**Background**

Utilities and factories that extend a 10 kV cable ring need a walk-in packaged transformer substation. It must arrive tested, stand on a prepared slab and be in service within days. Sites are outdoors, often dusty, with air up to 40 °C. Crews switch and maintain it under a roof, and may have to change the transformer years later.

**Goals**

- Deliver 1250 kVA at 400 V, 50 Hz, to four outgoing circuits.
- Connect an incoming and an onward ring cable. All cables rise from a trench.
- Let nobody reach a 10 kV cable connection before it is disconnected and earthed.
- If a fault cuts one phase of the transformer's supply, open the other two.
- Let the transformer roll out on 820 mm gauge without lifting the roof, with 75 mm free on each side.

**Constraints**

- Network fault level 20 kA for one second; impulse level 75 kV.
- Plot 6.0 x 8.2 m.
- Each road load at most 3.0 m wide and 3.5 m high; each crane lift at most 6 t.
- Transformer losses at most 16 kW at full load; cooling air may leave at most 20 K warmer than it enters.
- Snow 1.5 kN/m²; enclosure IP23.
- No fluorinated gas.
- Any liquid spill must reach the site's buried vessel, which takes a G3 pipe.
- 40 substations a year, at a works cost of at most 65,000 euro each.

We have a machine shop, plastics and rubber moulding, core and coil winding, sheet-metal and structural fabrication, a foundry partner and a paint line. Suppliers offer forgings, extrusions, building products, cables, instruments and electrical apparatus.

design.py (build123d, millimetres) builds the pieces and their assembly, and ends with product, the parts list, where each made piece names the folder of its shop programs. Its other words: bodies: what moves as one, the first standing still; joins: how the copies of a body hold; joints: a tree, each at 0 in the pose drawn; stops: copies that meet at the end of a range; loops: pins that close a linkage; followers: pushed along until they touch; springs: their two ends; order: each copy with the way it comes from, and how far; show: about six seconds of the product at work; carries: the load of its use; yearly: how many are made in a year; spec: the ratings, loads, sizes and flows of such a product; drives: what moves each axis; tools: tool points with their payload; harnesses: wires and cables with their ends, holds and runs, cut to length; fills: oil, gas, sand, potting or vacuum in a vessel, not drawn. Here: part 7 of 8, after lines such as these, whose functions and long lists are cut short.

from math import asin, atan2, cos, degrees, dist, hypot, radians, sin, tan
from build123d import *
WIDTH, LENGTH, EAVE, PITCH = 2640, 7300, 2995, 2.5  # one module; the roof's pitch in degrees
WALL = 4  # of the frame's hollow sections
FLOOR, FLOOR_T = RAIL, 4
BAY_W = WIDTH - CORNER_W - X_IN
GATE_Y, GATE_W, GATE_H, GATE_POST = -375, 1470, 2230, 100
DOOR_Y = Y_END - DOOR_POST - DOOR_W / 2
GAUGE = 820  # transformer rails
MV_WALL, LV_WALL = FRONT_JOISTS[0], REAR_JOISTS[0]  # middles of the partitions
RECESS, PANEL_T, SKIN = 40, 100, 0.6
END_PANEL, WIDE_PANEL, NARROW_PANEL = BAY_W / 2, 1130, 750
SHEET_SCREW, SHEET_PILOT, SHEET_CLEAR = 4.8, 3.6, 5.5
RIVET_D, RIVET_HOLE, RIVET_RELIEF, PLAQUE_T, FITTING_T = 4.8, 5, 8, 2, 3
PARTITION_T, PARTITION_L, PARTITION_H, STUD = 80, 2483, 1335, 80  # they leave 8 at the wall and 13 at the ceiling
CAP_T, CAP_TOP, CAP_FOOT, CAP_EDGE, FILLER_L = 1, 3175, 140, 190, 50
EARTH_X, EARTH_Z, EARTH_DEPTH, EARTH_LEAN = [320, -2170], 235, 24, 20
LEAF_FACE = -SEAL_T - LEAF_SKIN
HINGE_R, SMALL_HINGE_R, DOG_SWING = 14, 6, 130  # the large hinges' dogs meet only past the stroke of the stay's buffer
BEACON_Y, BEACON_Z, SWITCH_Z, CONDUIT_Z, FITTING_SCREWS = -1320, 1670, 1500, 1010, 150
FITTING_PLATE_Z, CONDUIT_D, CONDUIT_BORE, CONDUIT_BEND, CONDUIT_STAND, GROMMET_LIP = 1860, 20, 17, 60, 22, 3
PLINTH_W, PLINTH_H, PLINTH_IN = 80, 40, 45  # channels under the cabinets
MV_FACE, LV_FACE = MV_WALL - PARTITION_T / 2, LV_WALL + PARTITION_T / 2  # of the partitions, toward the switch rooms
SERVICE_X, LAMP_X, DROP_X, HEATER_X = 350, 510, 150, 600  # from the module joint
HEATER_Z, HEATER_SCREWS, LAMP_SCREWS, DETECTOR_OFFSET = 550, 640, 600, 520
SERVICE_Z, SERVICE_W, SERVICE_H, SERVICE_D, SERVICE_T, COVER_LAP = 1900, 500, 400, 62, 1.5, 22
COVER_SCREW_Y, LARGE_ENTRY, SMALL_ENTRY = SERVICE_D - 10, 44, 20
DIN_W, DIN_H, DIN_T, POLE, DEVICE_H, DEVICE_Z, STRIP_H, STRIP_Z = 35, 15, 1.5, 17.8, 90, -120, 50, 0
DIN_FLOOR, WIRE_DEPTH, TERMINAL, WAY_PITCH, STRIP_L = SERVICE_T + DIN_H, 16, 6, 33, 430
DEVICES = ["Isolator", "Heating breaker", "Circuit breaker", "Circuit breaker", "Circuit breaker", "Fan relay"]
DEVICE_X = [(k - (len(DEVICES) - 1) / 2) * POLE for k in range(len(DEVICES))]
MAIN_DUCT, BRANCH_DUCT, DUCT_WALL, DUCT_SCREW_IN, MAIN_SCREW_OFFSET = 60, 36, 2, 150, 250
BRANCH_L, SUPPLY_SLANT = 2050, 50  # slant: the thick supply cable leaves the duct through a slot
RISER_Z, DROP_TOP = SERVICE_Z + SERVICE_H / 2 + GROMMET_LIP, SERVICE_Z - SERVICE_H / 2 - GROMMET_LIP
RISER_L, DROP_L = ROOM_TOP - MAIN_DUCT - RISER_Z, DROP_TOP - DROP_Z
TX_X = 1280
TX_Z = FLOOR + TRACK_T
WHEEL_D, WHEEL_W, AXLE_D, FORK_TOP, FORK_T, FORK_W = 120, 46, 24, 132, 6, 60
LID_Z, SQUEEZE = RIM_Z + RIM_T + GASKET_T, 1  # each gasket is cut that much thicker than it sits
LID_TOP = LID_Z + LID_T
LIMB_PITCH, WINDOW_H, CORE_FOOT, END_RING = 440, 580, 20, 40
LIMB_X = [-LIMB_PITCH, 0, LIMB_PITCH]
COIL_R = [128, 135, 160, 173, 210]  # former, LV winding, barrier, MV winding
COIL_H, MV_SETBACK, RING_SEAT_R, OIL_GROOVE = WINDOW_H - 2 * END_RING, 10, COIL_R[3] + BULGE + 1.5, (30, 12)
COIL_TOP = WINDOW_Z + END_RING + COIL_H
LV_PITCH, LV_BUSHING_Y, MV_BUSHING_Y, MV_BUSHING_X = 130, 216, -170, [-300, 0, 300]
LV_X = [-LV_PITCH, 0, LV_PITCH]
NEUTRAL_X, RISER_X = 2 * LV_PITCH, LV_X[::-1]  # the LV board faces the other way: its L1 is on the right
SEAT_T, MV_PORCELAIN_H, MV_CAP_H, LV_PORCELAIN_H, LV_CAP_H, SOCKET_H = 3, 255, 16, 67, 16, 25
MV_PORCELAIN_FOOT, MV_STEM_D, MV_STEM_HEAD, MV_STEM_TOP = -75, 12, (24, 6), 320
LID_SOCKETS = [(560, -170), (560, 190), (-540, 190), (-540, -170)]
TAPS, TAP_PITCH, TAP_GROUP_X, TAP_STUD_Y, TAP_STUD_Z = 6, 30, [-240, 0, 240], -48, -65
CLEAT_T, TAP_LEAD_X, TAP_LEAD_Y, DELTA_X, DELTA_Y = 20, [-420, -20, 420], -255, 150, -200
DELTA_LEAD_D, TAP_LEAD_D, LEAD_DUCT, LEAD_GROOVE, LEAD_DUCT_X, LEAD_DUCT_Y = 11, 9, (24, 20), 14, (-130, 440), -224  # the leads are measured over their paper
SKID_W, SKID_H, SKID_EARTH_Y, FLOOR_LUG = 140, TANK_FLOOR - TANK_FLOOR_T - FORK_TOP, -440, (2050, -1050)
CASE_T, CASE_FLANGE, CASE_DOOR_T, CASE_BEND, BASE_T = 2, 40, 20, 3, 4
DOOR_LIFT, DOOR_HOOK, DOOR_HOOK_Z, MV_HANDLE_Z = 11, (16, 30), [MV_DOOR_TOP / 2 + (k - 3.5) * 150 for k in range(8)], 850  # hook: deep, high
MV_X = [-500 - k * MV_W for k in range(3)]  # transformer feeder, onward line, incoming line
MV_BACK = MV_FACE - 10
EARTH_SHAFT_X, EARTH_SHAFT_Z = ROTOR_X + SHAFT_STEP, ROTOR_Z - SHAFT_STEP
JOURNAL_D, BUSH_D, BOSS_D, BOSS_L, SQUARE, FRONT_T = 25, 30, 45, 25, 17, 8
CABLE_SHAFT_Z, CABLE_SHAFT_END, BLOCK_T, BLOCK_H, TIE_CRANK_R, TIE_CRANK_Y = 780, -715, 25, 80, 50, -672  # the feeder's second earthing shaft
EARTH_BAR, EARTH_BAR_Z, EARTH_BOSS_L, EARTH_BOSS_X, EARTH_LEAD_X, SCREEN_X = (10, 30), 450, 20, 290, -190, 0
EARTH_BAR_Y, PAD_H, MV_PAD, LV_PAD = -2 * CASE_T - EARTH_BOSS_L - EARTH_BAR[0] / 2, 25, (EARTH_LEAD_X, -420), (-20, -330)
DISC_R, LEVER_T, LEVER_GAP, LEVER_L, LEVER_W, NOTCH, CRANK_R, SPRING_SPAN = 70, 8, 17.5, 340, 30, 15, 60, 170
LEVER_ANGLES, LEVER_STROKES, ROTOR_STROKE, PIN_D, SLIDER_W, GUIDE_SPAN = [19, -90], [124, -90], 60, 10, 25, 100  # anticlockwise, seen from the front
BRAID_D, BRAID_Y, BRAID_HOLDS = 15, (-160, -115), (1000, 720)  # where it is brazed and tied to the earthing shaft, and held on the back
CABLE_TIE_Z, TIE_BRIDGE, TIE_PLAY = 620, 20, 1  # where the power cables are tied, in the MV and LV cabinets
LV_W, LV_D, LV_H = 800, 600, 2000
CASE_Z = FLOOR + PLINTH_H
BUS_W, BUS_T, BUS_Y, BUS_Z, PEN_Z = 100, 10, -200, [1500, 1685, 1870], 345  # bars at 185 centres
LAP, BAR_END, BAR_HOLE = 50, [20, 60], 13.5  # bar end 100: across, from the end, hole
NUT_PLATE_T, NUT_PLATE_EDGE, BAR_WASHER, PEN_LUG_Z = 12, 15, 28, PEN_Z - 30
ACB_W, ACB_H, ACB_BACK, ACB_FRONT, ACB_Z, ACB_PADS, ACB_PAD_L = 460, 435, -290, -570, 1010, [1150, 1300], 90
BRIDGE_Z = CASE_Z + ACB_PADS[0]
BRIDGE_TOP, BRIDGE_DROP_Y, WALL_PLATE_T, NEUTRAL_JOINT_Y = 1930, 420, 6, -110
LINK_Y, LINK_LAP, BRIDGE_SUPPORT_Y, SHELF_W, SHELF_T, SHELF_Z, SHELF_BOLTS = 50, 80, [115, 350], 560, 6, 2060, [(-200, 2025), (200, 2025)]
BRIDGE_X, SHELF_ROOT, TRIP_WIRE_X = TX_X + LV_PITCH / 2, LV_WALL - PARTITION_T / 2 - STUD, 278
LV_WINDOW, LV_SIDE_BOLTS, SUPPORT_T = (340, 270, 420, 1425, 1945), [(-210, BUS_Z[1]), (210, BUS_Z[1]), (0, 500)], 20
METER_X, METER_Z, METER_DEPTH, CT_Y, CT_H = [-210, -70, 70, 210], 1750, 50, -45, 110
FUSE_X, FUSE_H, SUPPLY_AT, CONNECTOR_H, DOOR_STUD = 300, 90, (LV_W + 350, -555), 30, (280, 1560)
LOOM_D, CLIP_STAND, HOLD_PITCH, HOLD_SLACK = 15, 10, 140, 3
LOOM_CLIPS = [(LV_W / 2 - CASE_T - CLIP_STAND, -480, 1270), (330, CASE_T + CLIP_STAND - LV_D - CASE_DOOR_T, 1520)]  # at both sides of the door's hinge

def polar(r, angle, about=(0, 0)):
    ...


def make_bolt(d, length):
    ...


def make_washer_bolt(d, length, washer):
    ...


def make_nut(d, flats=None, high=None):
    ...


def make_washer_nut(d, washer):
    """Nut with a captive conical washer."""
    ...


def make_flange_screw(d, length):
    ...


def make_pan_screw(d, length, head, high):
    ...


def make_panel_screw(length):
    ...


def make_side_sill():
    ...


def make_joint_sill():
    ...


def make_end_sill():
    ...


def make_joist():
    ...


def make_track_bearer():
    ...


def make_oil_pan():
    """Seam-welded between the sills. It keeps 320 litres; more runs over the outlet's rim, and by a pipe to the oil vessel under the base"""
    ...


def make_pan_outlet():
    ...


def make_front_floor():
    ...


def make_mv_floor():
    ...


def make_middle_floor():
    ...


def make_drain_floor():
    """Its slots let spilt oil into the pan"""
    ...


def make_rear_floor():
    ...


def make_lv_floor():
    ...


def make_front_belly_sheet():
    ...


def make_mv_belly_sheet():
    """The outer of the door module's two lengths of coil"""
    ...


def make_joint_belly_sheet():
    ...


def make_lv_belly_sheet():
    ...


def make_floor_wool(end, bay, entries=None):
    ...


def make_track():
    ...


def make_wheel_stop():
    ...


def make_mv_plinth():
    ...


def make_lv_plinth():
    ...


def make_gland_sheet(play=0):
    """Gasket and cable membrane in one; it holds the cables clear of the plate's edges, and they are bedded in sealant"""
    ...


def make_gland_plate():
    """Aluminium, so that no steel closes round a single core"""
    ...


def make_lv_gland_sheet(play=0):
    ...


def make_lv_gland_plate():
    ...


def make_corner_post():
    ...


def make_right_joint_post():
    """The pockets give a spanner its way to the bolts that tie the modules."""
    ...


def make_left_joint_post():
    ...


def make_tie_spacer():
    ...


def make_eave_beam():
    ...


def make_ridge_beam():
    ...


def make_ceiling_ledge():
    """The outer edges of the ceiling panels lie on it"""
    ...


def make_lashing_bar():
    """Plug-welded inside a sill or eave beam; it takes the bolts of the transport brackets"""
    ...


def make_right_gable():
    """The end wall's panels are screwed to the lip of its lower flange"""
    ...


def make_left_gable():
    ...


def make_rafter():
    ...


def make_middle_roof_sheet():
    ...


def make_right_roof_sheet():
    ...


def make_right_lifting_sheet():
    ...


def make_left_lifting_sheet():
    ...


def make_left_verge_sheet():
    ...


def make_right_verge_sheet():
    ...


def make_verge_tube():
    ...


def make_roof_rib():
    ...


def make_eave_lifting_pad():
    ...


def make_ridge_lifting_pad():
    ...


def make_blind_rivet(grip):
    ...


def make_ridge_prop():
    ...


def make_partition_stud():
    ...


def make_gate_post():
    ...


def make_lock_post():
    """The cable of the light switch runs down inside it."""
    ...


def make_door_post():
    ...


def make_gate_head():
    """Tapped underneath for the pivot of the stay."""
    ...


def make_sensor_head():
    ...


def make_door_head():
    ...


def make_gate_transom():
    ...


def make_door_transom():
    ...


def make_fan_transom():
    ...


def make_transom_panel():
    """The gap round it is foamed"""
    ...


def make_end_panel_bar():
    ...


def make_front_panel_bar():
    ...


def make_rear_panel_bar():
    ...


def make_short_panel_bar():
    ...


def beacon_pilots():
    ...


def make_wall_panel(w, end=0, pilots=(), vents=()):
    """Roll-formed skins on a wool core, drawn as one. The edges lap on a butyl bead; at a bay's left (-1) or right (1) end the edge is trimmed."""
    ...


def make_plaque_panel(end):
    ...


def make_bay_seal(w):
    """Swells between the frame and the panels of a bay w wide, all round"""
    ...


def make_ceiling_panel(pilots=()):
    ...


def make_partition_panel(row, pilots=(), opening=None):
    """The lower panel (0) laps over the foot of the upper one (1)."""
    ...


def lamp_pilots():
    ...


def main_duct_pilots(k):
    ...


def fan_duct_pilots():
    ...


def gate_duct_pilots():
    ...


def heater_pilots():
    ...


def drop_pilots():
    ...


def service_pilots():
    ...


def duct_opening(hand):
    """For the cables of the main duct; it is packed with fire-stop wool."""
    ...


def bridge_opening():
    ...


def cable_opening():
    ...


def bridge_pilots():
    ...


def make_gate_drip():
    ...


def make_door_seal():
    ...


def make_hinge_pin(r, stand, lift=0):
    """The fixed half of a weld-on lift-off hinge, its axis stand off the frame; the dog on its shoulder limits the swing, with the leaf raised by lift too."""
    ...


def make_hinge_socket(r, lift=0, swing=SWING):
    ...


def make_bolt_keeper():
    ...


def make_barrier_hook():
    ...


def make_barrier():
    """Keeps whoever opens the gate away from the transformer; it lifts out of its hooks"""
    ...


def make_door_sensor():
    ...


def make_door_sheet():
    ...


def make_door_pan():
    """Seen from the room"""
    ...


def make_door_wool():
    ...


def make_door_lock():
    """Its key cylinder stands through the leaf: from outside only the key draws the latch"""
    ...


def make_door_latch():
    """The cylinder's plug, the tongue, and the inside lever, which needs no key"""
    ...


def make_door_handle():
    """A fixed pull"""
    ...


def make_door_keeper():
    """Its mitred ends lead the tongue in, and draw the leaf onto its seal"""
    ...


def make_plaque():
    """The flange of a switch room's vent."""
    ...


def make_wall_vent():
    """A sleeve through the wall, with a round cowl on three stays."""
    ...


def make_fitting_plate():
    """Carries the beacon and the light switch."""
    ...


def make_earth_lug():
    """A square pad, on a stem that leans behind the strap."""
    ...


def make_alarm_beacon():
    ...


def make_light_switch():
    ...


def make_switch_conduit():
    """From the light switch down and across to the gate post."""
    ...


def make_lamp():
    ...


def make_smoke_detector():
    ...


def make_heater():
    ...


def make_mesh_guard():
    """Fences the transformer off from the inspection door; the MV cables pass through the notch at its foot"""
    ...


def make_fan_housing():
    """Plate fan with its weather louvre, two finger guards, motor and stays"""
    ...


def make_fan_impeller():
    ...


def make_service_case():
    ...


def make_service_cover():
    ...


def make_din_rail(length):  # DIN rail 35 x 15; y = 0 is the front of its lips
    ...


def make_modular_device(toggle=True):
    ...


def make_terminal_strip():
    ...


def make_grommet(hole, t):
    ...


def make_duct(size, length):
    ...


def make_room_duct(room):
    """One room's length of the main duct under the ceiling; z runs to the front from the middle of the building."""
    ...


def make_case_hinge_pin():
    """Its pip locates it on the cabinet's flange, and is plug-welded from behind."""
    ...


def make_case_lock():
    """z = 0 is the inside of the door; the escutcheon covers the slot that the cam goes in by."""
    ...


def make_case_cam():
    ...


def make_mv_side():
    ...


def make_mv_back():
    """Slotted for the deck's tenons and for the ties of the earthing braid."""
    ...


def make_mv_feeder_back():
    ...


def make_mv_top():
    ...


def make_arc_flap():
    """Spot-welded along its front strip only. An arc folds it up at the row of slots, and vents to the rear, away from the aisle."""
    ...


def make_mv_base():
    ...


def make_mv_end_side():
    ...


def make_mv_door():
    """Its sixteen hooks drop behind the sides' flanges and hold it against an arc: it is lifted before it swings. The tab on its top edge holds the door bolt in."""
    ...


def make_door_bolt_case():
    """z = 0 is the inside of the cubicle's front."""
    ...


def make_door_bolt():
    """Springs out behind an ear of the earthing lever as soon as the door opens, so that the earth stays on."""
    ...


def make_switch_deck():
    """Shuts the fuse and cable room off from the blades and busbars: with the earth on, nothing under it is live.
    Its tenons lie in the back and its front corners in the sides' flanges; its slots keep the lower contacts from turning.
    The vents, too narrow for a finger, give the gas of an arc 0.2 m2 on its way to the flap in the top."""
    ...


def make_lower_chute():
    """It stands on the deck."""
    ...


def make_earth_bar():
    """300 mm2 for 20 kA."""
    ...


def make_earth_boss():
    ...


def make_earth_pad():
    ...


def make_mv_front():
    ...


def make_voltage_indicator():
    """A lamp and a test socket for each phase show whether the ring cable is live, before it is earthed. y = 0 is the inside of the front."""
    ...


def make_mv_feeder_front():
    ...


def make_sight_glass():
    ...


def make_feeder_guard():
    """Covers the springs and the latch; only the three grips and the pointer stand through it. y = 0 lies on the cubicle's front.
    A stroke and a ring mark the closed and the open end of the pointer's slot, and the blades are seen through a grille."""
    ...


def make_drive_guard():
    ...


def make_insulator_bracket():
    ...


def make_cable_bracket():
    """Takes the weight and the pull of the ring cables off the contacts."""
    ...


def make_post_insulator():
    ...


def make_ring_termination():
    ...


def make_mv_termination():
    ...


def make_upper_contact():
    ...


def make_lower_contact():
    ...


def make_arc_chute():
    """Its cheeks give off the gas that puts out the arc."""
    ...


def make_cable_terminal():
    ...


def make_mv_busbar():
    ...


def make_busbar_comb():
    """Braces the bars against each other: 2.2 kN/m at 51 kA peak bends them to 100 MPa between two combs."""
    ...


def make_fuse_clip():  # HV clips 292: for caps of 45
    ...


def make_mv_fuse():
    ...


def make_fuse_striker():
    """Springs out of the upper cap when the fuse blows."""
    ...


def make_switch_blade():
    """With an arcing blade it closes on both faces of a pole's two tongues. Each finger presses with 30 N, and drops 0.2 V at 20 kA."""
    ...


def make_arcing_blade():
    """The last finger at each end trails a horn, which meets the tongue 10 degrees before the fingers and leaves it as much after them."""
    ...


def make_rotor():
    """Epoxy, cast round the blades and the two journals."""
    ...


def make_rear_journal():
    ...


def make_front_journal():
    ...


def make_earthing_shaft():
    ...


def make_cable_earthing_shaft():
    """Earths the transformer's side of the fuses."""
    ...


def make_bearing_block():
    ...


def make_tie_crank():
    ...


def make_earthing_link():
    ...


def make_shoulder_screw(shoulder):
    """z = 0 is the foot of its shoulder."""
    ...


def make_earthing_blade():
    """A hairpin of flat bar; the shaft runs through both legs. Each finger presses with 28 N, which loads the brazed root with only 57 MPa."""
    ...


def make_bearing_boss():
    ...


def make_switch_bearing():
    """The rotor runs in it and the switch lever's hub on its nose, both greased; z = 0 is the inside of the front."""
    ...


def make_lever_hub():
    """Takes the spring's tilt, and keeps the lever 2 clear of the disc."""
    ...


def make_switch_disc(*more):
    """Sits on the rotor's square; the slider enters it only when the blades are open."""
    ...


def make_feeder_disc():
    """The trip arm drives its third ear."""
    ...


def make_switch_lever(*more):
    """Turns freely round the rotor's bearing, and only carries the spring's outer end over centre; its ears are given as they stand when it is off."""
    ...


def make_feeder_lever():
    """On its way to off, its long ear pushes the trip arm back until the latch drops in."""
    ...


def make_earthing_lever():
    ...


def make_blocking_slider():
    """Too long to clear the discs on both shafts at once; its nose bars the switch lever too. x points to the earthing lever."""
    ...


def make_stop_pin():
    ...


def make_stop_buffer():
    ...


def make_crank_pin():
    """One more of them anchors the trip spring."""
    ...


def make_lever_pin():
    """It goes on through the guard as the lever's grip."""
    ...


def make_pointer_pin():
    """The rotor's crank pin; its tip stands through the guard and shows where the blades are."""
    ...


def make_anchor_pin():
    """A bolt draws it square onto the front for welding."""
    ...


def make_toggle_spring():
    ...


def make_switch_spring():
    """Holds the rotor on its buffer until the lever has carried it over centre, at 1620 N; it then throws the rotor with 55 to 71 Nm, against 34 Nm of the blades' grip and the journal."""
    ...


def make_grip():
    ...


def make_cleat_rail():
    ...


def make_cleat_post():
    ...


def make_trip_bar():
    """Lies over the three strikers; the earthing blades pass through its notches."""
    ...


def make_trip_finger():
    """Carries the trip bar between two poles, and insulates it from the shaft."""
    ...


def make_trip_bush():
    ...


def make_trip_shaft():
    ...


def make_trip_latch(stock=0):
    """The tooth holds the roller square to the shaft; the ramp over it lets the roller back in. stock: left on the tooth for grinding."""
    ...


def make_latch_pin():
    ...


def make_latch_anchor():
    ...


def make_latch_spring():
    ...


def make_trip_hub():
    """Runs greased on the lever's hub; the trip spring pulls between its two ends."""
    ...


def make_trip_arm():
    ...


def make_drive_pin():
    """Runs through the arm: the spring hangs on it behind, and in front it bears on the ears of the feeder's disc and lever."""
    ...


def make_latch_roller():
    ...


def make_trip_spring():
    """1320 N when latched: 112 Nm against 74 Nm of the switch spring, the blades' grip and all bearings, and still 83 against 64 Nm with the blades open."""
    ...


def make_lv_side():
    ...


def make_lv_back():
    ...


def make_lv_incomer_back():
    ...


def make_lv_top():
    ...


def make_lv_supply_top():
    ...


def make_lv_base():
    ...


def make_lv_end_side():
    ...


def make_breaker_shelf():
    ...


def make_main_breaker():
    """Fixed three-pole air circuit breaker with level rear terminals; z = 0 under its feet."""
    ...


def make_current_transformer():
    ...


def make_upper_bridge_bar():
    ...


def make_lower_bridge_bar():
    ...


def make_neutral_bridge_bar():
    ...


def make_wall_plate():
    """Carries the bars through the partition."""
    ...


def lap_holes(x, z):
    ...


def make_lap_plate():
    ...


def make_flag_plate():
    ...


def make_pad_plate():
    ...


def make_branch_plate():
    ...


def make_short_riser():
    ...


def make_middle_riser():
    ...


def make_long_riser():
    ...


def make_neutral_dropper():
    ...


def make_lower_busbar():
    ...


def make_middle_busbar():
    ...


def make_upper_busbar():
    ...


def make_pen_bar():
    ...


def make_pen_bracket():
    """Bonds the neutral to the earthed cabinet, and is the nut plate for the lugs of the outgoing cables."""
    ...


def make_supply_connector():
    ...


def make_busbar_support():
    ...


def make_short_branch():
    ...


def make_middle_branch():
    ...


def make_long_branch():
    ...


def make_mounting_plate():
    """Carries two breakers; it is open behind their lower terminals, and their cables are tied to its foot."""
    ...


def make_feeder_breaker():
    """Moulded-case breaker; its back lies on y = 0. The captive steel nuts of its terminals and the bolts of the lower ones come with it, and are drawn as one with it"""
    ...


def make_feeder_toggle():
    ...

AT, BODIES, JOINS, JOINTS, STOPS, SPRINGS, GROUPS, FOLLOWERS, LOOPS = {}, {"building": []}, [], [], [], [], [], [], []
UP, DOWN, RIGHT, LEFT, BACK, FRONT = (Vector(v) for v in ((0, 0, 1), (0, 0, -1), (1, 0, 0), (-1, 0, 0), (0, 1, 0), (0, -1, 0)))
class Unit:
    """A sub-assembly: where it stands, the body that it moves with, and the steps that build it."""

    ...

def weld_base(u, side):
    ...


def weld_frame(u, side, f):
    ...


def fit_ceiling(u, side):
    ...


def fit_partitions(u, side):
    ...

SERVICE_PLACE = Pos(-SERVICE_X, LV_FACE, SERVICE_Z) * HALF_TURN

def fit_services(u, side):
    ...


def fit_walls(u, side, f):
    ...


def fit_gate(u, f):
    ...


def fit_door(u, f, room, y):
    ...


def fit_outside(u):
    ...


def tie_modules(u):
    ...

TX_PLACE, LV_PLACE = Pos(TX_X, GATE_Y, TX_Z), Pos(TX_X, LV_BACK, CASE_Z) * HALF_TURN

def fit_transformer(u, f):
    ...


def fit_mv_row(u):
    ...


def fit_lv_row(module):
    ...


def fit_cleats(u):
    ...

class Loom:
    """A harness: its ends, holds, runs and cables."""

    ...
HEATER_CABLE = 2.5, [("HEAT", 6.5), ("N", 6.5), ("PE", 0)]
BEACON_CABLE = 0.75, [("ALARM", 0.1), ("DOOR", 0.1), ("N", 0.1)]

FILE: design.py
def heater_cable():
    """Down from the terminals to the LV room's heater."""
    loom, y = Loom("LV heater cable", after="Drop duct-1"), LV_FACE + BRANCH_DUCT / 2
    start = loom.end("strip", "Terminal strip-1", "ferrule", (-DROP_X, LV_FACE + DIN_FLOOR + WIRE_DEPTH, SERVICE_Z + STRIP_Z - STRIP_H / 2), DOWN, row=RIGHT, pitch=TERMINAL)
    end = loom.end("heater", "Heater-2", "lead", (HEATER_SCREWS / 2 - 20 - HEATER_X, y, HEATER_Z), RIGHT)
    loom.run(start, end, (-DROP_X, y, DROP_TOP + 50), (-DROP_X, y, HEATER_Z), duct="Drop duct-1")
    loom.cable(start, end, *HEATER_CABLE)
    return loom.data


def beacon_cable():
    loom, x = Loom("Beacon cable", after="Switch conduit-1"), WIDTH - RECESS + CONDUIT_STAND
    start, end = loom.end("switch", "Light switch-1", "lead", (x, BEACON_Y, SWITCH_Z + 65), UP), loom.end("beacon", "Alarm beacon-1", "lead", (x, BEACON_Y, BEACON_Z - 64), DOWN)
    loom.cable(start, loom.run(start, end), *BEACON_CABLE)
    return loom.data


DEVICE_COPIES = [f"{piece}-{DEVICES[:k + 1].count(piece)}" for k, piece in enumerate(DEVICES)]


def feed_links():
    """Loops from the isolator to each breaker in turn."""
    loom = Loom("Feed links", SERVICE_PLACE * Pos(0, -DIN_FLOOR - WIRE_DEPTH, DEVICE_Z - DEVICE_H / 2), after="Fan relay-1")
    feeds = [loom.end(f"feed{k}", DEVICE_COPIES[k], "ferrule", (x, 0, 0), DOWN, row=RIGHT) for k, x in enumerate(DEVICE_X[:-1])]
    for start, end in zip(feeds, feeds[1:]):
        loom.wire("FEED", f"{start}.1", f"{loom.run(start, end)}.1", "4 mm2 flex brown", 15)
    return loom.data


def device_links():
    """From the top of each device to the terminals above it, whose jumpers lead on to the cables of the same net."""
    nets = [[("SUPPLY", "4 mm2 brown", 15)], [("HEAT", "2.5 mm2 brown", 13)], [("LIGHT", "1.5 mm2 brown", 0.3)], [("WATCH", "1.5 mm2 brown", 0.2)], [("FAN FEED", "1.5 mm2 brown", 0.8)],
            [("FAN FEED", "1.5 mm2 brown", 0.8), ("FAN", "1.5 mm2 black", 0.8), ("ALARM", "1.5 mm2 grey", 0.1), ("N", "1.5 mm2 blue", 0.1)]]
    box = Unit(SERVICE_PLACE * Pos(0, -DIN_FLOOR - WIRE_DEPTH, 0))
    for copy, x, wires in zip(DEVICE_COPIES, DEVICE_X, nets):
        loom = Loom(f"Links of {copy}", after="Fan relay-1")
        loom.run(loom.end("device", copy, "ferrule", box.point(x, 0, DEVICE_Z + DEVICE_H / 2), UP, row=BACK, pitch=TERMINAL),
                 loom.end("strip", "Terminal strip-1", "ferrule", box.point(x, 0, STRIP_Z - STRIP_H / 2), DOWN, row=RIGHT, pitch=TERMINAL))
        for n, (net, size, amps) in enumerate(wires, 1):
            loom.wire(net, f"device.{n}", f"strip.{n}", size, amps)
        yield loom.data


def on_winding(loom, name, limb, angle, drop, **words):
    """An end on an MV winding, angle degrees round from its front and drop under its top. The leads in the oil are brazed, not welded"""
    out = Vector(*polar(1, angle - 90))
    return loom.end(name, f"MV winding-{limb + 1}", "weld", Vector(LIMB_X[limb], 0, COIL_TOP - MV_SETBACK - drop) + out * COIL_R[4], (out + UP * 2).normalized(), **words)


def through_cleat(loom, name, at):
    return loom.hold(name, (*at, COIL_TOP + END_RING - CLEAT_T / 2), UP, by="Press board-1")


def delta_lead(k):
    """Joins the finish of one winding and the start of the one before it to a bushing: Dyn11."""
    loom, x, before = Loom(f"Delta lead L{k + 1}", TX_PLACE, after="@lid 1"), MV_BUSHING_X[k], (k - 1) % 3
    stem = loom.end(f"stem{k + 1}", f"MV stem-{k + 1}", "weld", (x, MV_BUSHING_Y, LID_TOP + SEAT_T + MV_PORCELAIN_FOOT - MV_STEM_HEAD[1]), DOWN)
    for name, limb, side in (("finish", k, -1), ("start", before, 1)):
        cleat = through_cleat(loom, f"{name} cleat", (LIMB_X[limb] + side * DELTA_X, DELTA_Y))
        loom.run(on_winding(loom, name, limb, side * 37, 70), cleat)
        mouths = [(x, LEAD_DUCT_Y, COIL_TOP + END_RING + LEAD_GROOVE / 2) for x in (*LEAD_DUCT_X[::-1], LEAD_DUCT_X[0] - 80) if limb > k]
        loom.run(cleat, stem, *mouths, duct="Lead duct-1" if mouths else None)
        loom.papered(f"L{k + 1}", name, stem, 1, DELTA_LEAD_D, 42)
    return loom.data


def tap_leads(k):
    """The switch bridges two of the six taps at the middle of the winding: 0, 2.5 and 5% each way."""
    loom = Loom(f"Tap leads L{k + 1}", TX_PLACE, after="@lid 1")
    taps, cleat = on_winding(loom, "taps", k, 0, 240, row=RIGHT, pitch=12), through_cleat(loom, "tap cleat", (TAP_LEAD_X[k], TAP_LEAD_Y))
    loom.run(taps, cleat, cover="brown sleeve")  # of crepe paper; pulled taut, to stay clear of the tank
    studs = loom.end(f"studs{k + 1}", "Tap switch-1", "weld", (TAP_GROUP_X[k], TAP_STUD_Y + 6, LID_Z + TAP_STUD_Z - 4), (DOWN + FRONT).normalized(), row=RIGHT, pitch=TAP_PITCH)
    loom.run(cleat, studs, cover="brown sleeve")
    for n in range(1, TAPS + 1):
        loom.papered(f"TAP {k + 1}.{n}", "taps", studs, n, TAP_LEAD_D, 42 * (n in (3, 4)))
    return loom.data


def tank_earth():
    loom = Loom("Tank earth lead", after="Earth bolt-8")
    tank = loom.end("tank", "Earth bolt-7", "ring M12", (TX_X + (GAUGE + SKID_W) / 2, GATE_Y + SKID_EARTH_Y, TX_Z + FORK_TOP + SKID_H / 2), FRONT, row=RIGHT)
    loom.run(tank, loom.end("frame", "Earth bolt-8", "ring M12", (*FLOOR_LUG, EARTH_Z), BACK, row=RIGHT))
    loom.wire("PE", "tank.1", "frame.1", "120 mm2 green-yellow")
    return loom.data


def earthing_braid(k):
    """Takes the fault current from an earthing shaft to the earth bar, past the bearings; the fourth is that of the feeder's second shaft.
    It is brazed to the shaft, not welded"""
    loom, second = Loom(f"Earthing braid {k + 1}", Pos(MV_X[k % 3], MV_BACK, CASE_Z), after="Braid bolt-1"), k == 3
    shaft, z, x = ("Cable earthing shaft-1", CABLE_SHAFT_Z, EARTH_SHAFT_X) if second else (f"Earthing shaft-{k + 1}", EARTH_SHAFT_Z, EARTH_BOSS_X)
    axis, out = Vector(EARTH_SHAFT_X, 0, z), (DOWN + RIGHT).normalized()
    root, tied = (axis + BACK * y + out * (BUSH_D + d) / 2 for y, d in zip(BRAID_Y, (4, BRAID_D + 1)))
    last = loom.run(loom.end("shaft", shaft, "weld", root, (BACK + out / 4).normalized()), loom.hold("tie", tied, BACK, tie=shaft))
    for n, level in enumerate(() if second else BRAID_HOLDS, 1):
        last = loom.run(last, loom.hold(f"wall{n}", (x, -2 * CASE_T - BRAID_D / 2 - TIE_PLAY, level), DOWN, tie=f"MV back-{k}" if k else "MV feeder back-1"))
    loom.run(last, loom.end("bar", f"Braid bolt-{k + 1}", "ring M10", (x, EARTH_BAR_Y - EARTH_BAR[0] / 2, EARTH_BAR_Z), UP, row=FRONT))
    loom.wire("PE", "shaft.1", "bar.1", "95 mm2 flex green-yellow")
    return loom.data


def frame_leads():
    """From the MV earth bar and from the PEN bar to pads on the welded frames, which are the earth loop."""
    rows = (("MV", Pos(MV_X[0], MV_BACK, CASE_Z), "Braid bolt-5", "ring M10", (EARTH_LEAD_X, EARTH_BAR_Y - EARTH_BAR[0] / 2, EARTH_BAR_Z), MV_PAD, BACK),
            ("PEN", LV_PLACE, "Bar bolt 35-3", "ring M12", (LAP / 2 - NEUTRAL_X, BUS_Y - BUS_T / 2, PEN_Z - LAP / 2), LV_PAD, LEFT))
    for k, (name, place, bolt, lug, at, pad, out) in enumerate(rows, 1):
        loom = Loom(f"{name} earth lead", place, after=f"Earth bolt-{k}")
        loom.run(loom.end(name, bolt, lug, at, DOWN, row=FRONT), loom.end("pad", f"Earth bolt-{k}", "ring M12", (*pad, PAD_H - PLINTH_H), out, row=UP))
        loom.wire("PE", f"{name}.1", "pad.1", "120 mm2 green-yellow")
        yield loom.data


def overheat_trip():
    """The thermometer's contact works the main breaker's shunt release."""
    loom, x, wall = Loom("Overheat trip", after="Wheel chock-1"), BRIDGE_X + TRIP_WIRE_X, LV_WALL - PARTITION_T / 2
    (dial_x, dial_y), top = LID_SOCKETS[1], SHELF_Z + SHELF_T / 2 + 5
    last = loom.end("dial", "Thermometer-1", "screw", Unit(TX_PLACE).point(dial_x, dial_y + 50, LID_TOP + 65), BACK)
    holds = [((x - 25, y, top), BACK, "Bridge shelf-1") for y in (190, 190 + HOLD_PITCH)]
    holds += [((x + 90, wall - 5, z), DOWN, "Partition panel-1" if z > FLOOR + PARTITION_H else "Bridge panel-1") for z in range(1860, 1439, -HOLD_PITCH)]
    corners = {1: [(x, 90, top)], 3: [(x + 70, SHELF_ROOT - 30, SHELF_Z - STUD - 10)]}
    for k, (at, along, copy) in enumerate(holds, 1):
        last = loom.run(last, loom.hold(f"clip{k}", at, along, by="tape", on=copy), *corners.get(k, ()), length=HOLD_PITCH + HOLD_SLACK)
    last = loom.run(last, loom.hold("plate", (x, wall - WALL_PLATE_T / 2, BRIDGE_Z), BACK, by="Wall plate-1"))
    side = Unit(LV_PLACE).point(-ACB_W / 2, ACB_BACK - 60, ACB_PADS[0] + 100)
    loom.run(last, loom.end("release", "Main breaker-1", "screw", side, RIGHT), (x, wall + 120, BRIDGE_Z))
    loom.cable("dial", "release", 1.5, [("VOLTS", 0.1), ("TRIP", 0.1)])
    return loom.data


def meter_loom():
    """Three current transformers to the ammeters, L3 and neutral to the voltmeter, and the bonding of the door."""
    loom, wall, face, door = Loom("Meter wires", LV_PLACE, after="@cabinet 2"), LV_W / 2 - CASE_T - 7, BUS_Y - BUS_T / 2, CASE_T - LV_D - CASE_DOOR_T
    back, level, under, hung = -2 * CASE_T - 6, LOOM_CLIPS[0][2], METER_Z - 90, {"after": "Case lock-5"}
    later = {"after": "Current transformer-3"}
    behind = [loom.hold(f"back{k}", (x + 50, back, level), RIGHT, by="tape", on="LV incomer back-1") for k, x in enumerate(LV_X, 1)]
    beside = [loom.hold(f"side{k}", (wall, y, level), FRONT, by="tape", on="LV side-3") for k, y in enumerate((-110, -230, -350), 1)]
    beside.append(loom.hold("side clip", LOOM_CLIPS[0], FRONT, by="Loom clip-1"))
    on_door = [loom.hold("door clip", LOOM_CLIPS[1], UP, by="Loom clip-2", **hung)]
    on_door.append(loom.hold("door0", (LOOM_CLIPS[1][0] - 5, door + 7, under - 55), (4 * UP + LEFT).normalized(), by="tape", on="LV incomer door-1", **hung))
    on_door += [loom.hold(f"door{k}", (x + 50, door + 7, under), LEFT, by="tape", on="LV incomer door-1", **hung) for k, x in enumerate(reversed(METER_X), 1)]
    trunk = behind + beside + on_door
    for start, end in zip(trunk, trunk[1:]):
        loom.run(start, end, cover="spiral")
    for k, (x, hold) in enumerate(zip(METER_X, reversed(on_door)), 1):
        loom.run(hold, loom.end(f"meter{k}", f"Panel meter-{k}", "screw", (x, door - CASE_T + METER_DEPTH, METER_Z), BACK, row=RIGHT, pitch=20, **hung))
    for k, (x, hold) in enumerate(zip(LV_X, behind), 1):
        loom.run(hold, loom.end(f"ct{k}", f"Current transformer-{4 - k}", "screw", (x, CT_Y, ACB_PADS[0] + CT_H / 2 + 12), UP, row=RIGHT, pitch=10, **later))
        loom.wire(f"CT{4 - k}", f"ct{k}.1", f"meter{4 - k}.1", "2.5 mm2 black", 5)
        loom.wire("CT RETURN", f"ct{k}.2", f"meter{4 - k}.2", "2.5 mm2 grey", 5)
        loom.wire("PE", f"ct{k}.3", "case.1", "2.5 mm2 green-yellow")
    loom.run(beside[2], loom.end("fuse", "Meter fuse-1", "screw", (FUSE_X, face - 34, BUS_Z[2] - FUSE_H / 2), DOWN, row=RIGHT, **later), (FUSE_X, face - 50, BUS_Z[0] - BUS_W))
    low = loom.run(beside[2], loom.hold("side4", (wall, -430, 900), DOWN, by="tape", on="LV side-3"), cover="ties")
    (y, z), lap = LV_SIDE_BOLTS[2], lap_holes(-NEUTRAL_X, PEN_Z)[3]
    loom.run(low, loom.end("case", "Nut M8-6", "ring M8", (LV_W / 2 - CASE_T, y - LV_D / 2, z), UP, row=LEFT, **later), cover="ties")
    loom.run(low, loom.end("pen", "Bar bolt 35-4", "ring M12", (lap[0], face, lap[1]), RIGHT, row=FRONT, **later))
    loom.run(on_door[0], loom.end("stud", "Door stud-1", "ring M6", (DOOR_STUD[0], door, DOOR_STUD[1]), RIGHT, row=BACK, **hung))
    loom.run(beside[1], loom.end("release", "Main breaker-1", "screw", (ACB_W / 2, ACB_BACK - 60, ACB_PADS[0] + 200), RIGHT, row=UP, pitch=10, after="Main breaker-1"))
    loom.sheathed("VOLTS", "fuse.1", "release.1", 1.5, 0.1)
    loom.sheathed("N", "pen.1", "release.2", 1.5, 0.1)
    loom.sheathed("VOLTS", "fuse.1", "meter4.1", 1.5, 0.1)
    loom.sheathed("N", "pen.1", "meter4.2", 1.5, 0.1)
    loom.wire("PE", "case.1", "stud.1", "2.5 mm2 green-yellow")
    return loom.data


site, gate_module, door_module = Unit(), Unit(), Unit()
frames = {}
for side, module in ((1, gate_module), (-1, door_module)):
    frames[side] = weld_base(module, side)
    weld_frame(module, side, frames[side])
    fit_ceiling(module, side)
    fit_partitions(module, side)
    fit_services(module, side)
    fit_walls(module, side, frames[side])
fit_outside(gate_module)
for room, y in (("MV room", -DOOR_Y), ("transformer room", 0), ("LV room", DOOR_Y)):
    fit_door(door_module, frames[-1], room, y)
fit_mv_row(door_module)
fit_lv_row(gate_module)
fit_cleats(gate_module)
gate_module.put("Joint seal", way=LEFT * 100, glue=[frames[1][member][0] for member in ("joint sill", "ridge", ("joint post", -1), ("joint post", 1))])
site.fit("module", gate_module, UP * 500)
site.fit("module", door_module, UP * CAP_TOP + LEFT * 300)  # swung in as it is lowered, so that it does not drag the seal
tie_modules(site)
fit_transformer(site, frames[1])
fit_gate(site, frames[1])


def copies(piece, part):
    return [place * part for place in AT[piece]]


if __name__ == "__main__":
    assembly = Compound(children=[
        *copies("Side sill", make_side_sill()),  # Side sill
        *copies("Joist", make_joist()),  # Joist
        *copies("Track bearer", make_track_bearer()),  # Track bearer
        *copies("Joint sill", make_joint_sill()),  # Joint sill
        *copies("Corner post", make_corner_post()),  # Corner post
        *copies("Right joint post", make_right_joint_post()),  # Right joint post
        *copies("End sill", make_end_sill()),  # End sill
        *copies("Left joint post", make_left_joint_post()),  # Left joint post
        *copies("Front belly sheet", make_front_belly_sheet()),  # Front belly sheet
        *copies("Oil pan", make_oil_pan()),  # Oil pan
        *copies("Pan outlet", make_pan_outlet()),  # Pan outlet
        *copies("LV belly sheet", make_lv_belly_sheet()),  # LV belly sheet
        *copies("Wide floor wool", make_floor_wool(-1, 0)),  # Wide floor wool
        *copies("Narrow floor wool", make_floor_wool(1, 0)),  # Narrow floor wool
        *copies("Front floor wool", make_floor_wool(-1, 1)),  # Front floor wool
        *copies("LV floor wool", make_floor_wool(1, 0, "LV")),  # LV floor wool
        *copies("Rear floor wool", make_floor_wool(1, 1)),  # Rear floor wool
        *copies("Front floor", make_front_floor()),  # Front floor
        *copies("Drain floor", make_drain_floor()),  # Drain floor
        *copies("LV floor", make_lv_floor()),  # LV floor
        *copies("Track", make_track()),  # Track
        *copies("Wheel stop", make_wheel_stop()),  # Wheel stop
        *copies("LV plinth", make_lv_plinth()),  # LV plinth
        *copies("Eave beam", make_eave_beam()),  # Eave beam
        *copies("Ridge beam", make_ridge_beam()),  # Ridge beam
        *copies("Lashing bar", make_lashing_bar()),  # Lashing bar
        *copies("Gate post", make_gate_post()),  # Gate post
        *copies("Lock post", make_lock_post()),  # Lock post
        *copies("Barrier hook", make_barrier_hook()),  # Barrier hook
        *copies("Barrier", make_barrier()),  # Barrier
        *copies("Gate head", make_gate_head()),  # Gate head
        *copies("Gate transom", make_gate_transom()),  # Gate transom
        *copies("Hinge pin", make_hinge_pin(HINGE_R, HINGE_R - LEAF_FACE)),  # Hinge pin
        *copies("Bolt keeper", make_bolt_keeper()),  # Bolt keeper
        *copies("Gate drip", make_gate_drip()),  # Gate drip
        *copies("Right gable", make_right_gable()),  # Right gable
        *copies("Earth lug", make_earth_lug()),  # Earth lug
        *copies("Tie spacer", make_tie_spacer()),  # Tie spacer
        *copies("Left gable", make_left_gable()),  # Left gable
        *copies("End panel bar", make_end_panel_bar()),  # End panel bar
        *copies("Front panel bar", make_front_panel_bar()),  # Front panel bar
        *copies("Rear panel bar", make_rear_panel_bar()),  # Rear panel bar
        *copies("Ridge prop", make_ridge_prop()),  # Ridge prop
        *copies("Partition stud", make_partition_stud()),  # Partition stud
        *copies("Cleat rail", make_cleat_rail()),  # Cleat rail
        *copies("Cleat post", make_cleat_post()),  # Cleat post
        *copies("Ceiling ledge", make_ceiling_ledge()),  # Ceiling ledge
        *copies("Rafter", make_rafter()),  # Rafter
        *copies("Verge tube", make_verge_tube()),  # Verge tube
        *copies("Right verge sheet", make_right_verge_sheet()),  # Right verge sheet
        *copies("Right lifting sheet", make_right_lifting_sheet()),  # Right lifting sheet
        *copies("Right roof sheet", make_right_roof_sheet()),  # Right roof sheet
        *copies("Middle roof sheet", make_middle_roof_sheet()),  # Middle roof sheet
        *copies("Left lifting sheet", make_left_lifting_sheet()),  # Left lifting sheet
        *copies("Left verge sheet", make_left_verge_sheet()),  # Left verge sheet
        *copies("Roof rib", make_roof_rib()),  # Roof rib
        *copies("Eave lifting pad", make_eave_lifting_pad()),  # Eave lifting pad
        *copies("Ridge lifting pad", make_ridge_lifting_pad()),  # Ridge lifting pad
        *copies("Ceiling panel", make_ceiling_panel()),  # Ceiling panel
        *copies("Lamp panel", make_ceiling_panel(main_duct_pilots(0) + lamp_pilots())),  # Lamp panel
        *copies("Duct panel", make_ceiling_panel(main_duct_pilots(1))),  # Duct panel
        *copies("Cross duct panel", make_ceiling_panel(main_duct_pilots(2) + lamp_pilots() + fan_duct_pilots())),  # Cross duct panel
        *copies("Gate duct panel", make_ceiling_panel(gate_duct_pilots())),  # Gate duct panel
        *copies("Panel screw", make_panel_screw(105)),  # Panel screw
        *copies("Lamp", make_lamp()),  # Lamp
        *copies("Smoke detector", make_smoke_detector()),  # Smoke detector
        *copies("Sheet screw", make_pan_screw(SHEET_SCREW, 13, 9.1, 4)),  # Sheet screw
        *copies("Heater panel", make_partition_panel(0, heater_pilots())),  # Heater panel
        *copies("Partition screw", make_panel_screw(90)),  # Partition screw
        *copies("Heater", make_heater()),  # Heater
        *copies("Partition panel", make_partition_panel(1)),  # Partition panel
        *copies("Bridge panel", make_partition_panel(0, bridge_pilots(), bridge_opening())),  # Bridge panel
        *copies("Left ribbed panel", make_wall_panel(END_PANEL, -1)),  # Left ribbed panel
        *copies("Right ribbed panel", make_wall_panel(END_PANEL, 1)),  # Right ribbed panel
        *copies("Front plaque panel", make_plaque_panel(-1)),  # Front plaque panel
        *copies("Rear plaque panel", make_plaque_panel(1)),  # Rear plaque panel
        *copies("Beacon panel", make_wall_panel(WIDE_PANEL, 1, beacon_pilots())),  # Beacon panel
        *copies("Narrow panel", make_wall_panel(NARROW_PANEL, -1)),  # Narrow panel
        *copies("Middle panel", make_wall_panel(WIDE_PANEL)),  # Middle panel
        *copies("Wide panel", make_wall_panel(WIDE_PANEL, 1)),  # Wide panel
        *copies("End bay seal", make_bay_seal(BAY_W)),  # End bay seal
        *copies("Front bay seal", make_bay_seal(2 * WIDE_PANEL)),  # Front bay seal
        *copies("Rear bay seal", make_bay_seal(NARROW_PANEL + 2 * WIDE_PANEL)),  # Rear bay seal
        *copies("Short bay seal", make_bay_seal(NARROW_PANEL + WIDE_PANEL)),  # Short bay seal
        *copies("Lashing bolt", make_bolt(20, 25)),  # Lashing bolt
        *copies("Gland sheet", make_gland_sheet()),  # Gland sheet
        *copies("Gland plate", make_gland_plate()),  # Gland plate
        *copies("LV gland sheet", make_lv_gland_sheet()),  # LV gland sheet
        *copies("LV gland plate", make_lv_gland_plate()),  # LV gland plate
        *copies("MV belly sheet", make_mv_belly_sheet()),  # MV belly sheet
        *copies("Joint belly sheet", make_joint_belly_sheet()),  # Joint belly sheet
        *copies("MV floor wool", make_floor_wool(-1, 0, "MV")),  # MV floor wool
        *copies("MV floor", make_mv_floor()),  # MV floor
        *copies("Middle floor", make_middle_floor()),  # Middle floor
        *copies("Rear floor", make_rear_floor()),  # Rear floor
        *copies("MV plinth", make_mv_plinth()),  # MV plinth
        *copies("Door post", make_door_post()),  # Door post
        *copies("Door head", make_door_head()),  # Door head
        *copies("Sensor head", make_sensor_head()),  # Sensor head
        *copies("Transom panel", make_transom_panel()),  # Transom panel
        *copies("Door transom", make_door_transom()),  # Door transom
        *copies("Door keeper", make_door_keeper()),  # Door keeper
        *copies("Fan transom", make_fan_transom()),  # Fan transom
        *copies("Short panel bar", make_short_panel_bar()),  # Short panel bar
        *copies("Mesh guard", make_mesh_guard()),  # Mesh guard
        *copies("Cable panel", make_partition_panel(0, opening=cable_opening())),  # Cable panel
        *copies("Drop panel", make_partition_panel(1, drop_pilots())),  # Drop panel

        *copies("Notched panel", make_partition_panel(1, opening=duct_opening(1))),  # Notched panel
        *copies("Service panel", make_partition_panel(1, service_pilots(), duct_opening(-1))),  # Service panel
        *copies("Service case", make_service_case()),  # Service case
        *copies("Service cover", make_service_cover()),  # Service cover
        *copies("Terminal rail", make_din_rail(STRIP_L + 10)),  # Terminal rail
        *copies("Device rail", make_din_rail(len(DEVICES) * POLE + 20)),  # Device rail
        *copies("Terminal strip", make_terminal_strip()),  # Terminal strip
        *copies("Isolator", make_modular_device()),  # Isolator
        *copies("Heating breaker", make_modular_device()),  # Heating breaker
        *copies("Circuit breaker", make_modular_device()),  # Circuit breaker
        *copies("Fan relay", make_modular_device(toggle=False)),  # Fan relay
        *copies("Large grommet", make_grommet(LARGE_ENTRY, SERVICE_T)),  # Large grommet
        *copies("Small grommet", make_grommet(SMALL_ENTRY, SERVICE_T)),  # Small grommet
        *copies("Post grommet", make_grommet(SMALL_ENTRY, WALL)),  # Post grommet
        *copies("Conduit grommet", make_grommet(CONDUIT_BORE, WALL)),  # Conduit grommet
        *copies("MV room duct", make_room_duct("MV room")),  # MV room duct
        *copies("Middle room duct", make_room_duct("Middle room")),  # Middle room duct
        *copies("LV room duct", make_room_duct("LV room")),  # LV room duct
        *copies("Riser duct", make_duct(MAIN_DUCT, RISER_L)),  # Riser duct
        *copies("Drop duct", make_duct(BRANCH_DUCT, DROP_L)),  # Drop duct
        *copies("Branch duct", make_duct(BRANCH_DUCT, BRANCH_L)),  # Branch duct
        *copies("Door sensor", make_door_sensor()),  # Door sensor
        *copies("Plaque", make_plaque()),  # Plaque
        *copies("Wall vent", make_wall_vent()),  # Wall vent
        *copies("Fitting plate", make_fitting_plate()),  # Fitting plate
        *copies("Plaque rivet", make_blind_rivet(PLAQUE_T + SKIN)),  # Plaque rivet
        *copies("Alarm beacon", make_alarm_beacon()),  # Alarm beacon
        *copies("Light switch", make_light_switch()),  # Light switch
        *copies("Fitting rivet", make_blind_rivet(FITTING_T + PLAQUE_T + SKIN)),  # Fitting rivet
        *copies("Switch conduit", make_switch_conduit()),  # Switch conduit
        *copies("Door sheet", make_door_sheet()),  # Door sheet
        *copies("Hinge socket", make_hinge_socket(HINGE_R, swing=DOG_SWING)),  # Hinge socket
        *copies("Door wool", make_door_wool()),  # Door wool
        *copies("Door pan", make_door_pan()),  # Door pan
        *copies("Door seal", make_door_seal()),  # Door seal
        *copies("Door lock", make_door_lock()),  # Door lock
        *copies("Door latch", make_door_latch()),  # Door latch
        *copies("Door handle", make_door_handle()),  # Door handle
        *copies("Fan housing", make_fan_housing()),  # Fan housing
        *copies("Fan impeller", make_fan_impeller()),  # Fan impeller
        *copies("MV side", make_mv_side()),  # MV side
        *copies("MV base", make_mv_base()),  # MV base
        *copies("MV feeder back", make_mv_feeder_back()),  # MV feeder back
        *copies("MV top", make_mv_top()),  # MV top
        *copies("Arc flap", make_arc_flap()),  # Arc flap
        *copies("Case hinge pin", make_case_hinge_pin()),  # Case hinge pin
        *copies("Insulator bracket", make_insulator_bracket()),  # Insulator bracket
        *copies("Bearing boss", make_bearing_boss()),  # Bearing boss
        *copies("Post insulator", make_post_insulator()),  # Post insulator
        *copies("Sensing insulator", make_post_insulator()),  # Sensing insulator
        *copies("Upper contact", make_upper_contact()),  # Upper contact
        *copies("Lower contact", make_lower_contact()),  # Lower contact
        *copies("Arc chute", make_arc_chute()),  # Arc chute
        *copies("Chute screw", make_bolt(6, 30)),  # Chute screw
        *copies("Cable terminal", make_cable_terminal()),  # Cable terminal
        *copies("Contact bolt", make_washer_bolt(10, 22, 23)),  # Contact bolt
        *copies("Fuse clip", make_fuse_clip()),  # Fuse clip
        *copies("Nut M10", make_nut(10)),  # Nut M10
        *copies("MV fuse", make_mv_fuse()),  # MV fuse
        *copies("MV termination", make_mv_termination()),  # MV termination
        *copies("Ring termination", make_ring_termination()),  # Ring termination
        *copies("Bar nut", make_washer_nut(12, BAR_WASHER)),  # Bar nut
        *copies("Switch bearing", make_switch_bearing()),  # Switch bearing
        *copies("Switch deck", make_switch_deck()),  # Switch deck
        *copies("Lower chute", make_lower_chute()),  # Lower chute
        *copies("Earth bar", make_earth_bar()),  # Earth bar
        *copies("Earth boss", make_earth_boss()),  # Earth boss
        *copies("Earth pad", make_earth_pad()),  # Earth pad
        *copies("Cable earthing shaft", make_cable_earthing_shaft()),  # Cable earthing shaft
        *copies("Tie crank", make_tie_crank()),  # Tie crank
        *copies("Earthing link", make_earthing_link()),  # Earthing link
        *copies("Bearing block", make_bearing_block()),  # Bearing block
        *copies("Link screw", make_shoulder_screw(LEVER_T + 1)),  # Link screw
        *copies("Slider screw", make_shoulder_screw(SLIDER_W + 1)),  # Slider screw
        *copies("Door bolt case", make_door_bolt_case()),  # Door bolt case
        *copies("Door bolt", make_door_bolt()),  # Door bolt
        *copies("Latch anchor", make_latch_anchor()),  # Latch anchor
        *copies("Front screw", make_pan_screw(6.3, 22, 12, 4.6)),  # Front screw
        *copies("Switch disc", make_switch_disc()),  # Switch disc
        *copies("Feeder disc", make_feeder_disc()),  # Feeder disc
        *copies("Lever pin", make_lever_pin()),  # Lever pin
        *copies("Lever hub", make_lever_hub()),  # Lever hub
        *copies("Switch spring", make_switch_spring()),  # Switch spring
        *copies("Switch blade", make_switch_blade()),  # Switch blade
        *copies("Arcing blade", make_arcing_blade()),  # Arcing blade
        *copies("Rear journal", make_rear_journal()),  # Rear journal
        *copies("Front journal", make_front_journal()),  # Front journal
        *copies("Rotor", make_rotor()),  # Rotor
        *copies("Earthing shaft", make_earthing_shaft()),  # Earthing shaft
        *copies("Earthing blade", make_earthing_blade()),  # Earthing blade
        *copies("MV front", make_mv_front()),  # MV front
        *copies("Voltage indicator", make_voltage_indicator()),  # Voltage indicator
        *copies("Stop pin", make_stop_pin()),  # Stop pin
        *copies("Stop buffer", make_stop_buffer()),  # Stop buffer
        *copies("Busbar comb", make_busbar_comb()),  # Busbar comb
        *copies("Cable bracket", make_cable_bracket()),  # Cable bracket
        *copies("Crank pin", make_crank_pin()),  # Crank pin
        *copies("Pointer pin", make_pointer_pin()),  # Pointer pin
        *copies("Anchor pin", make_anchor_pin()),  # Anchor pin
        *copies("Sight glass", make_sight_glass()),  # Sight glass
        *copies("MV back", make_mv_back()),  # MV back
        *copies("MV busbar", make_mv_busbar()),  # MV busbar
        *copies("Bolt M12x30", make_bolt(12, 30)),  # Bolt M12x30
        *copies("MV end side", make_mv_end_side()),  # MV end side
        *copies("Bolt M8x16", make_bolt(8, 16)),  # Bolt M8x16
        *copies("Nut M8", make_nut(8)),  # Nut M8
        *copies("Bolt M10x16", make_bolt(10, 16)),  # Bolt M10x16
        *copies("MV door", make_mv_door()),  # MV door
        *copies("Case hinge socket", make_hinge_socket(SMALL_HINGE_R, DOOR_LIFT)),  # Case hinge socket
        *copies("Case lock", make_case_lock()),  # Case lock
        *copies("Case cam", make_case_cam()),  # Case cam
        *copies("Blocking slider", make_blocking_slider()),  # Blocking slider
        *copies("Grip", make_grip()),  # Grip
        *copies("Guide screw", make_flange_screw(6, 12)),  # Guide screw
        *copies("Switch lever", make_switch_lever()),  # Switch lever
        *copies("Lever screw", make_washer_bolt(10, 16, 34)),  # Lever screw
        *copies("Toggle spring", make_toggle_spring()),  # Toggle spring
        *copies("Earthing lever", make_earthing_lever()),  # Earthing lever
        *copies("Feeder lever", make_feeder_lever()),  # Feeder lever
        *copies("MV feeder front", make_mv_feeder_front()),  # MV feeder front
        *copies("Drive guard", make_drive_guard()),  # Drive guard
        *copies("Feeder guard", make_feeder_guard()),  # Feeder guard
        *copies("Fuse striker", make_fuse_striker()),  # Fuse striker
        *copies("Trip bush", make_trip_bush()),  # Trip bush
        *copies("Trip shaft", make_trip_shaft()),  # Trip shaft
        *copies("Trip finger", make_trip_finger()),  # Trip finger
        *copies("Trip bar", make_trip_bar()),  # Trip bar
        *copies("Trip latch", make_trip_latch()),  # Trip latch
        *copies("Latch pin", make_latch_pin()),  # Latch pin
        *copies("Latch spring", make_latch_spring()),  # Latch spring
        *copies("Trip arm", make_trip_arm()),  # Trip arm
        *copies("Drive pin", make_drive_pin()),  # Drive pin
        *copies("Trip hub", make_trip_hub()),  # Trip hub
        *copies("Latch roller", make_latch_roller()),  # Latch roller
        *copies("Trip spring", make_trip_spring()),  # Trip spring
        *copies("Braid bolt", make_bolt(10, 25)),  # Braid bolt
        *copies("LV side", make_lv_side()),  # LV side
        *copies("LV base", make_lv_base()),  # LV base
        *copies("LV back", make_lv_back()),  # LV back
        *copies("LV top", make_lv_top()),  # LV top
        *copies("Supply connector", make_supply_connector()),  # Supply connector
        *copies("LV supply top", make_lv_supply_top()),  # LV supply top
        *copies("Mounting plate", make_mounting_plate()),  # Mounting plate
        *copies("PEN bracket", make_pen_bracket()),  # PEN bracket
        *copies("LV incomer back", make_lv_incomer_back()),  # LV incomer back
        *copies("Breaker shelf", make_breaker_shelf()),  # Breaker shelf
        *copies("Busbar support", make_busbar_support()),  # Busbar support
        *copies("Short riser", make_short_riser()),  # Short riser
        *copies("Middle riser", make_middle_riser()),  # Middle riser
        *copies("Long riser", make_long_riser()),  # Long riser
        *copies("Neutral dropper", make_neutral_dropper()),  # Neutral dropper
        *copies("Lower busbar", make_lower_busbar()),  # Lower busbar
        *copies("Middle busbar", make_middle_busbar()),  # Middle busbar
        *copies("Upper busbar", make_upper_busbar()),  # Upper busbar
        *copies("PEN bar", make_pen_bar()),  # PEN bar
        *copies("Bar bolt 30", make_washer_bolt(12, 30, BAR_WASHER)),  # Bar bolt 30
        *copies("Lap plate", make_lap_plate()),  # Lap plate
        *copies("Branch plate", make_branch_plate()),  # Branch plate
        *copies("Pad plate", make_pad_plate()),  # Pad plate
        *copies("Flag plate", make_flag_plate()),  # Flag plate
        *copies("Bar bolt 35", make_washer_bolt(12, 35, BAR_WASHER)),  # Bar bolt 35
        *copies("Bar bolt 45", make_washer_bolt(12, 45, BAR_WASHER)),  # Bar bolt 45
        *copies("Bar bolt 55", make_washer_bolt(12, 55, BAR_WASHER)),  # Bar bolt 55
        *copies("LV end side", make_lv_end_side()),  # LV end side
        *copies("Bolt M8x25", make_bolt(8, 25)),  # Bolt M8x25
        *copies("Short branch", make_short_branch()),  # Short branch
        *copies("Middle branch", make_middle_branch()),  # Middle branch
        *copies("Long branch", make_long_branch()),  # Long branch
        *copies("Feeder breaker", make_feeder_breaker()),  # Feeder breaker
        *copies("Feeder toggle", make_feeder_toggle()),  # Feeder toggle
        *copies("Bolt M6x16", make_bolt(6, 16)),  # Bolt M6x16
        *copies("Wall plate", make_wall_plate()),  # Wall plate
        *copies("Upper bridge bar", make_upper_bridge_bar()),  # Upper bridge bar
        *copies("Lower bridge bar", make_lower_bridge_bar()),  # Lower bridge bar
        *copies("Neutral bridge bar", make_neutral_bridge_bar()),  # Neutral bridge bar
        *copies("Current transformer", make_current_transformer()),  # Current transformer
        *copies("Main breaker", make_main_breaker()),  # Main breaker
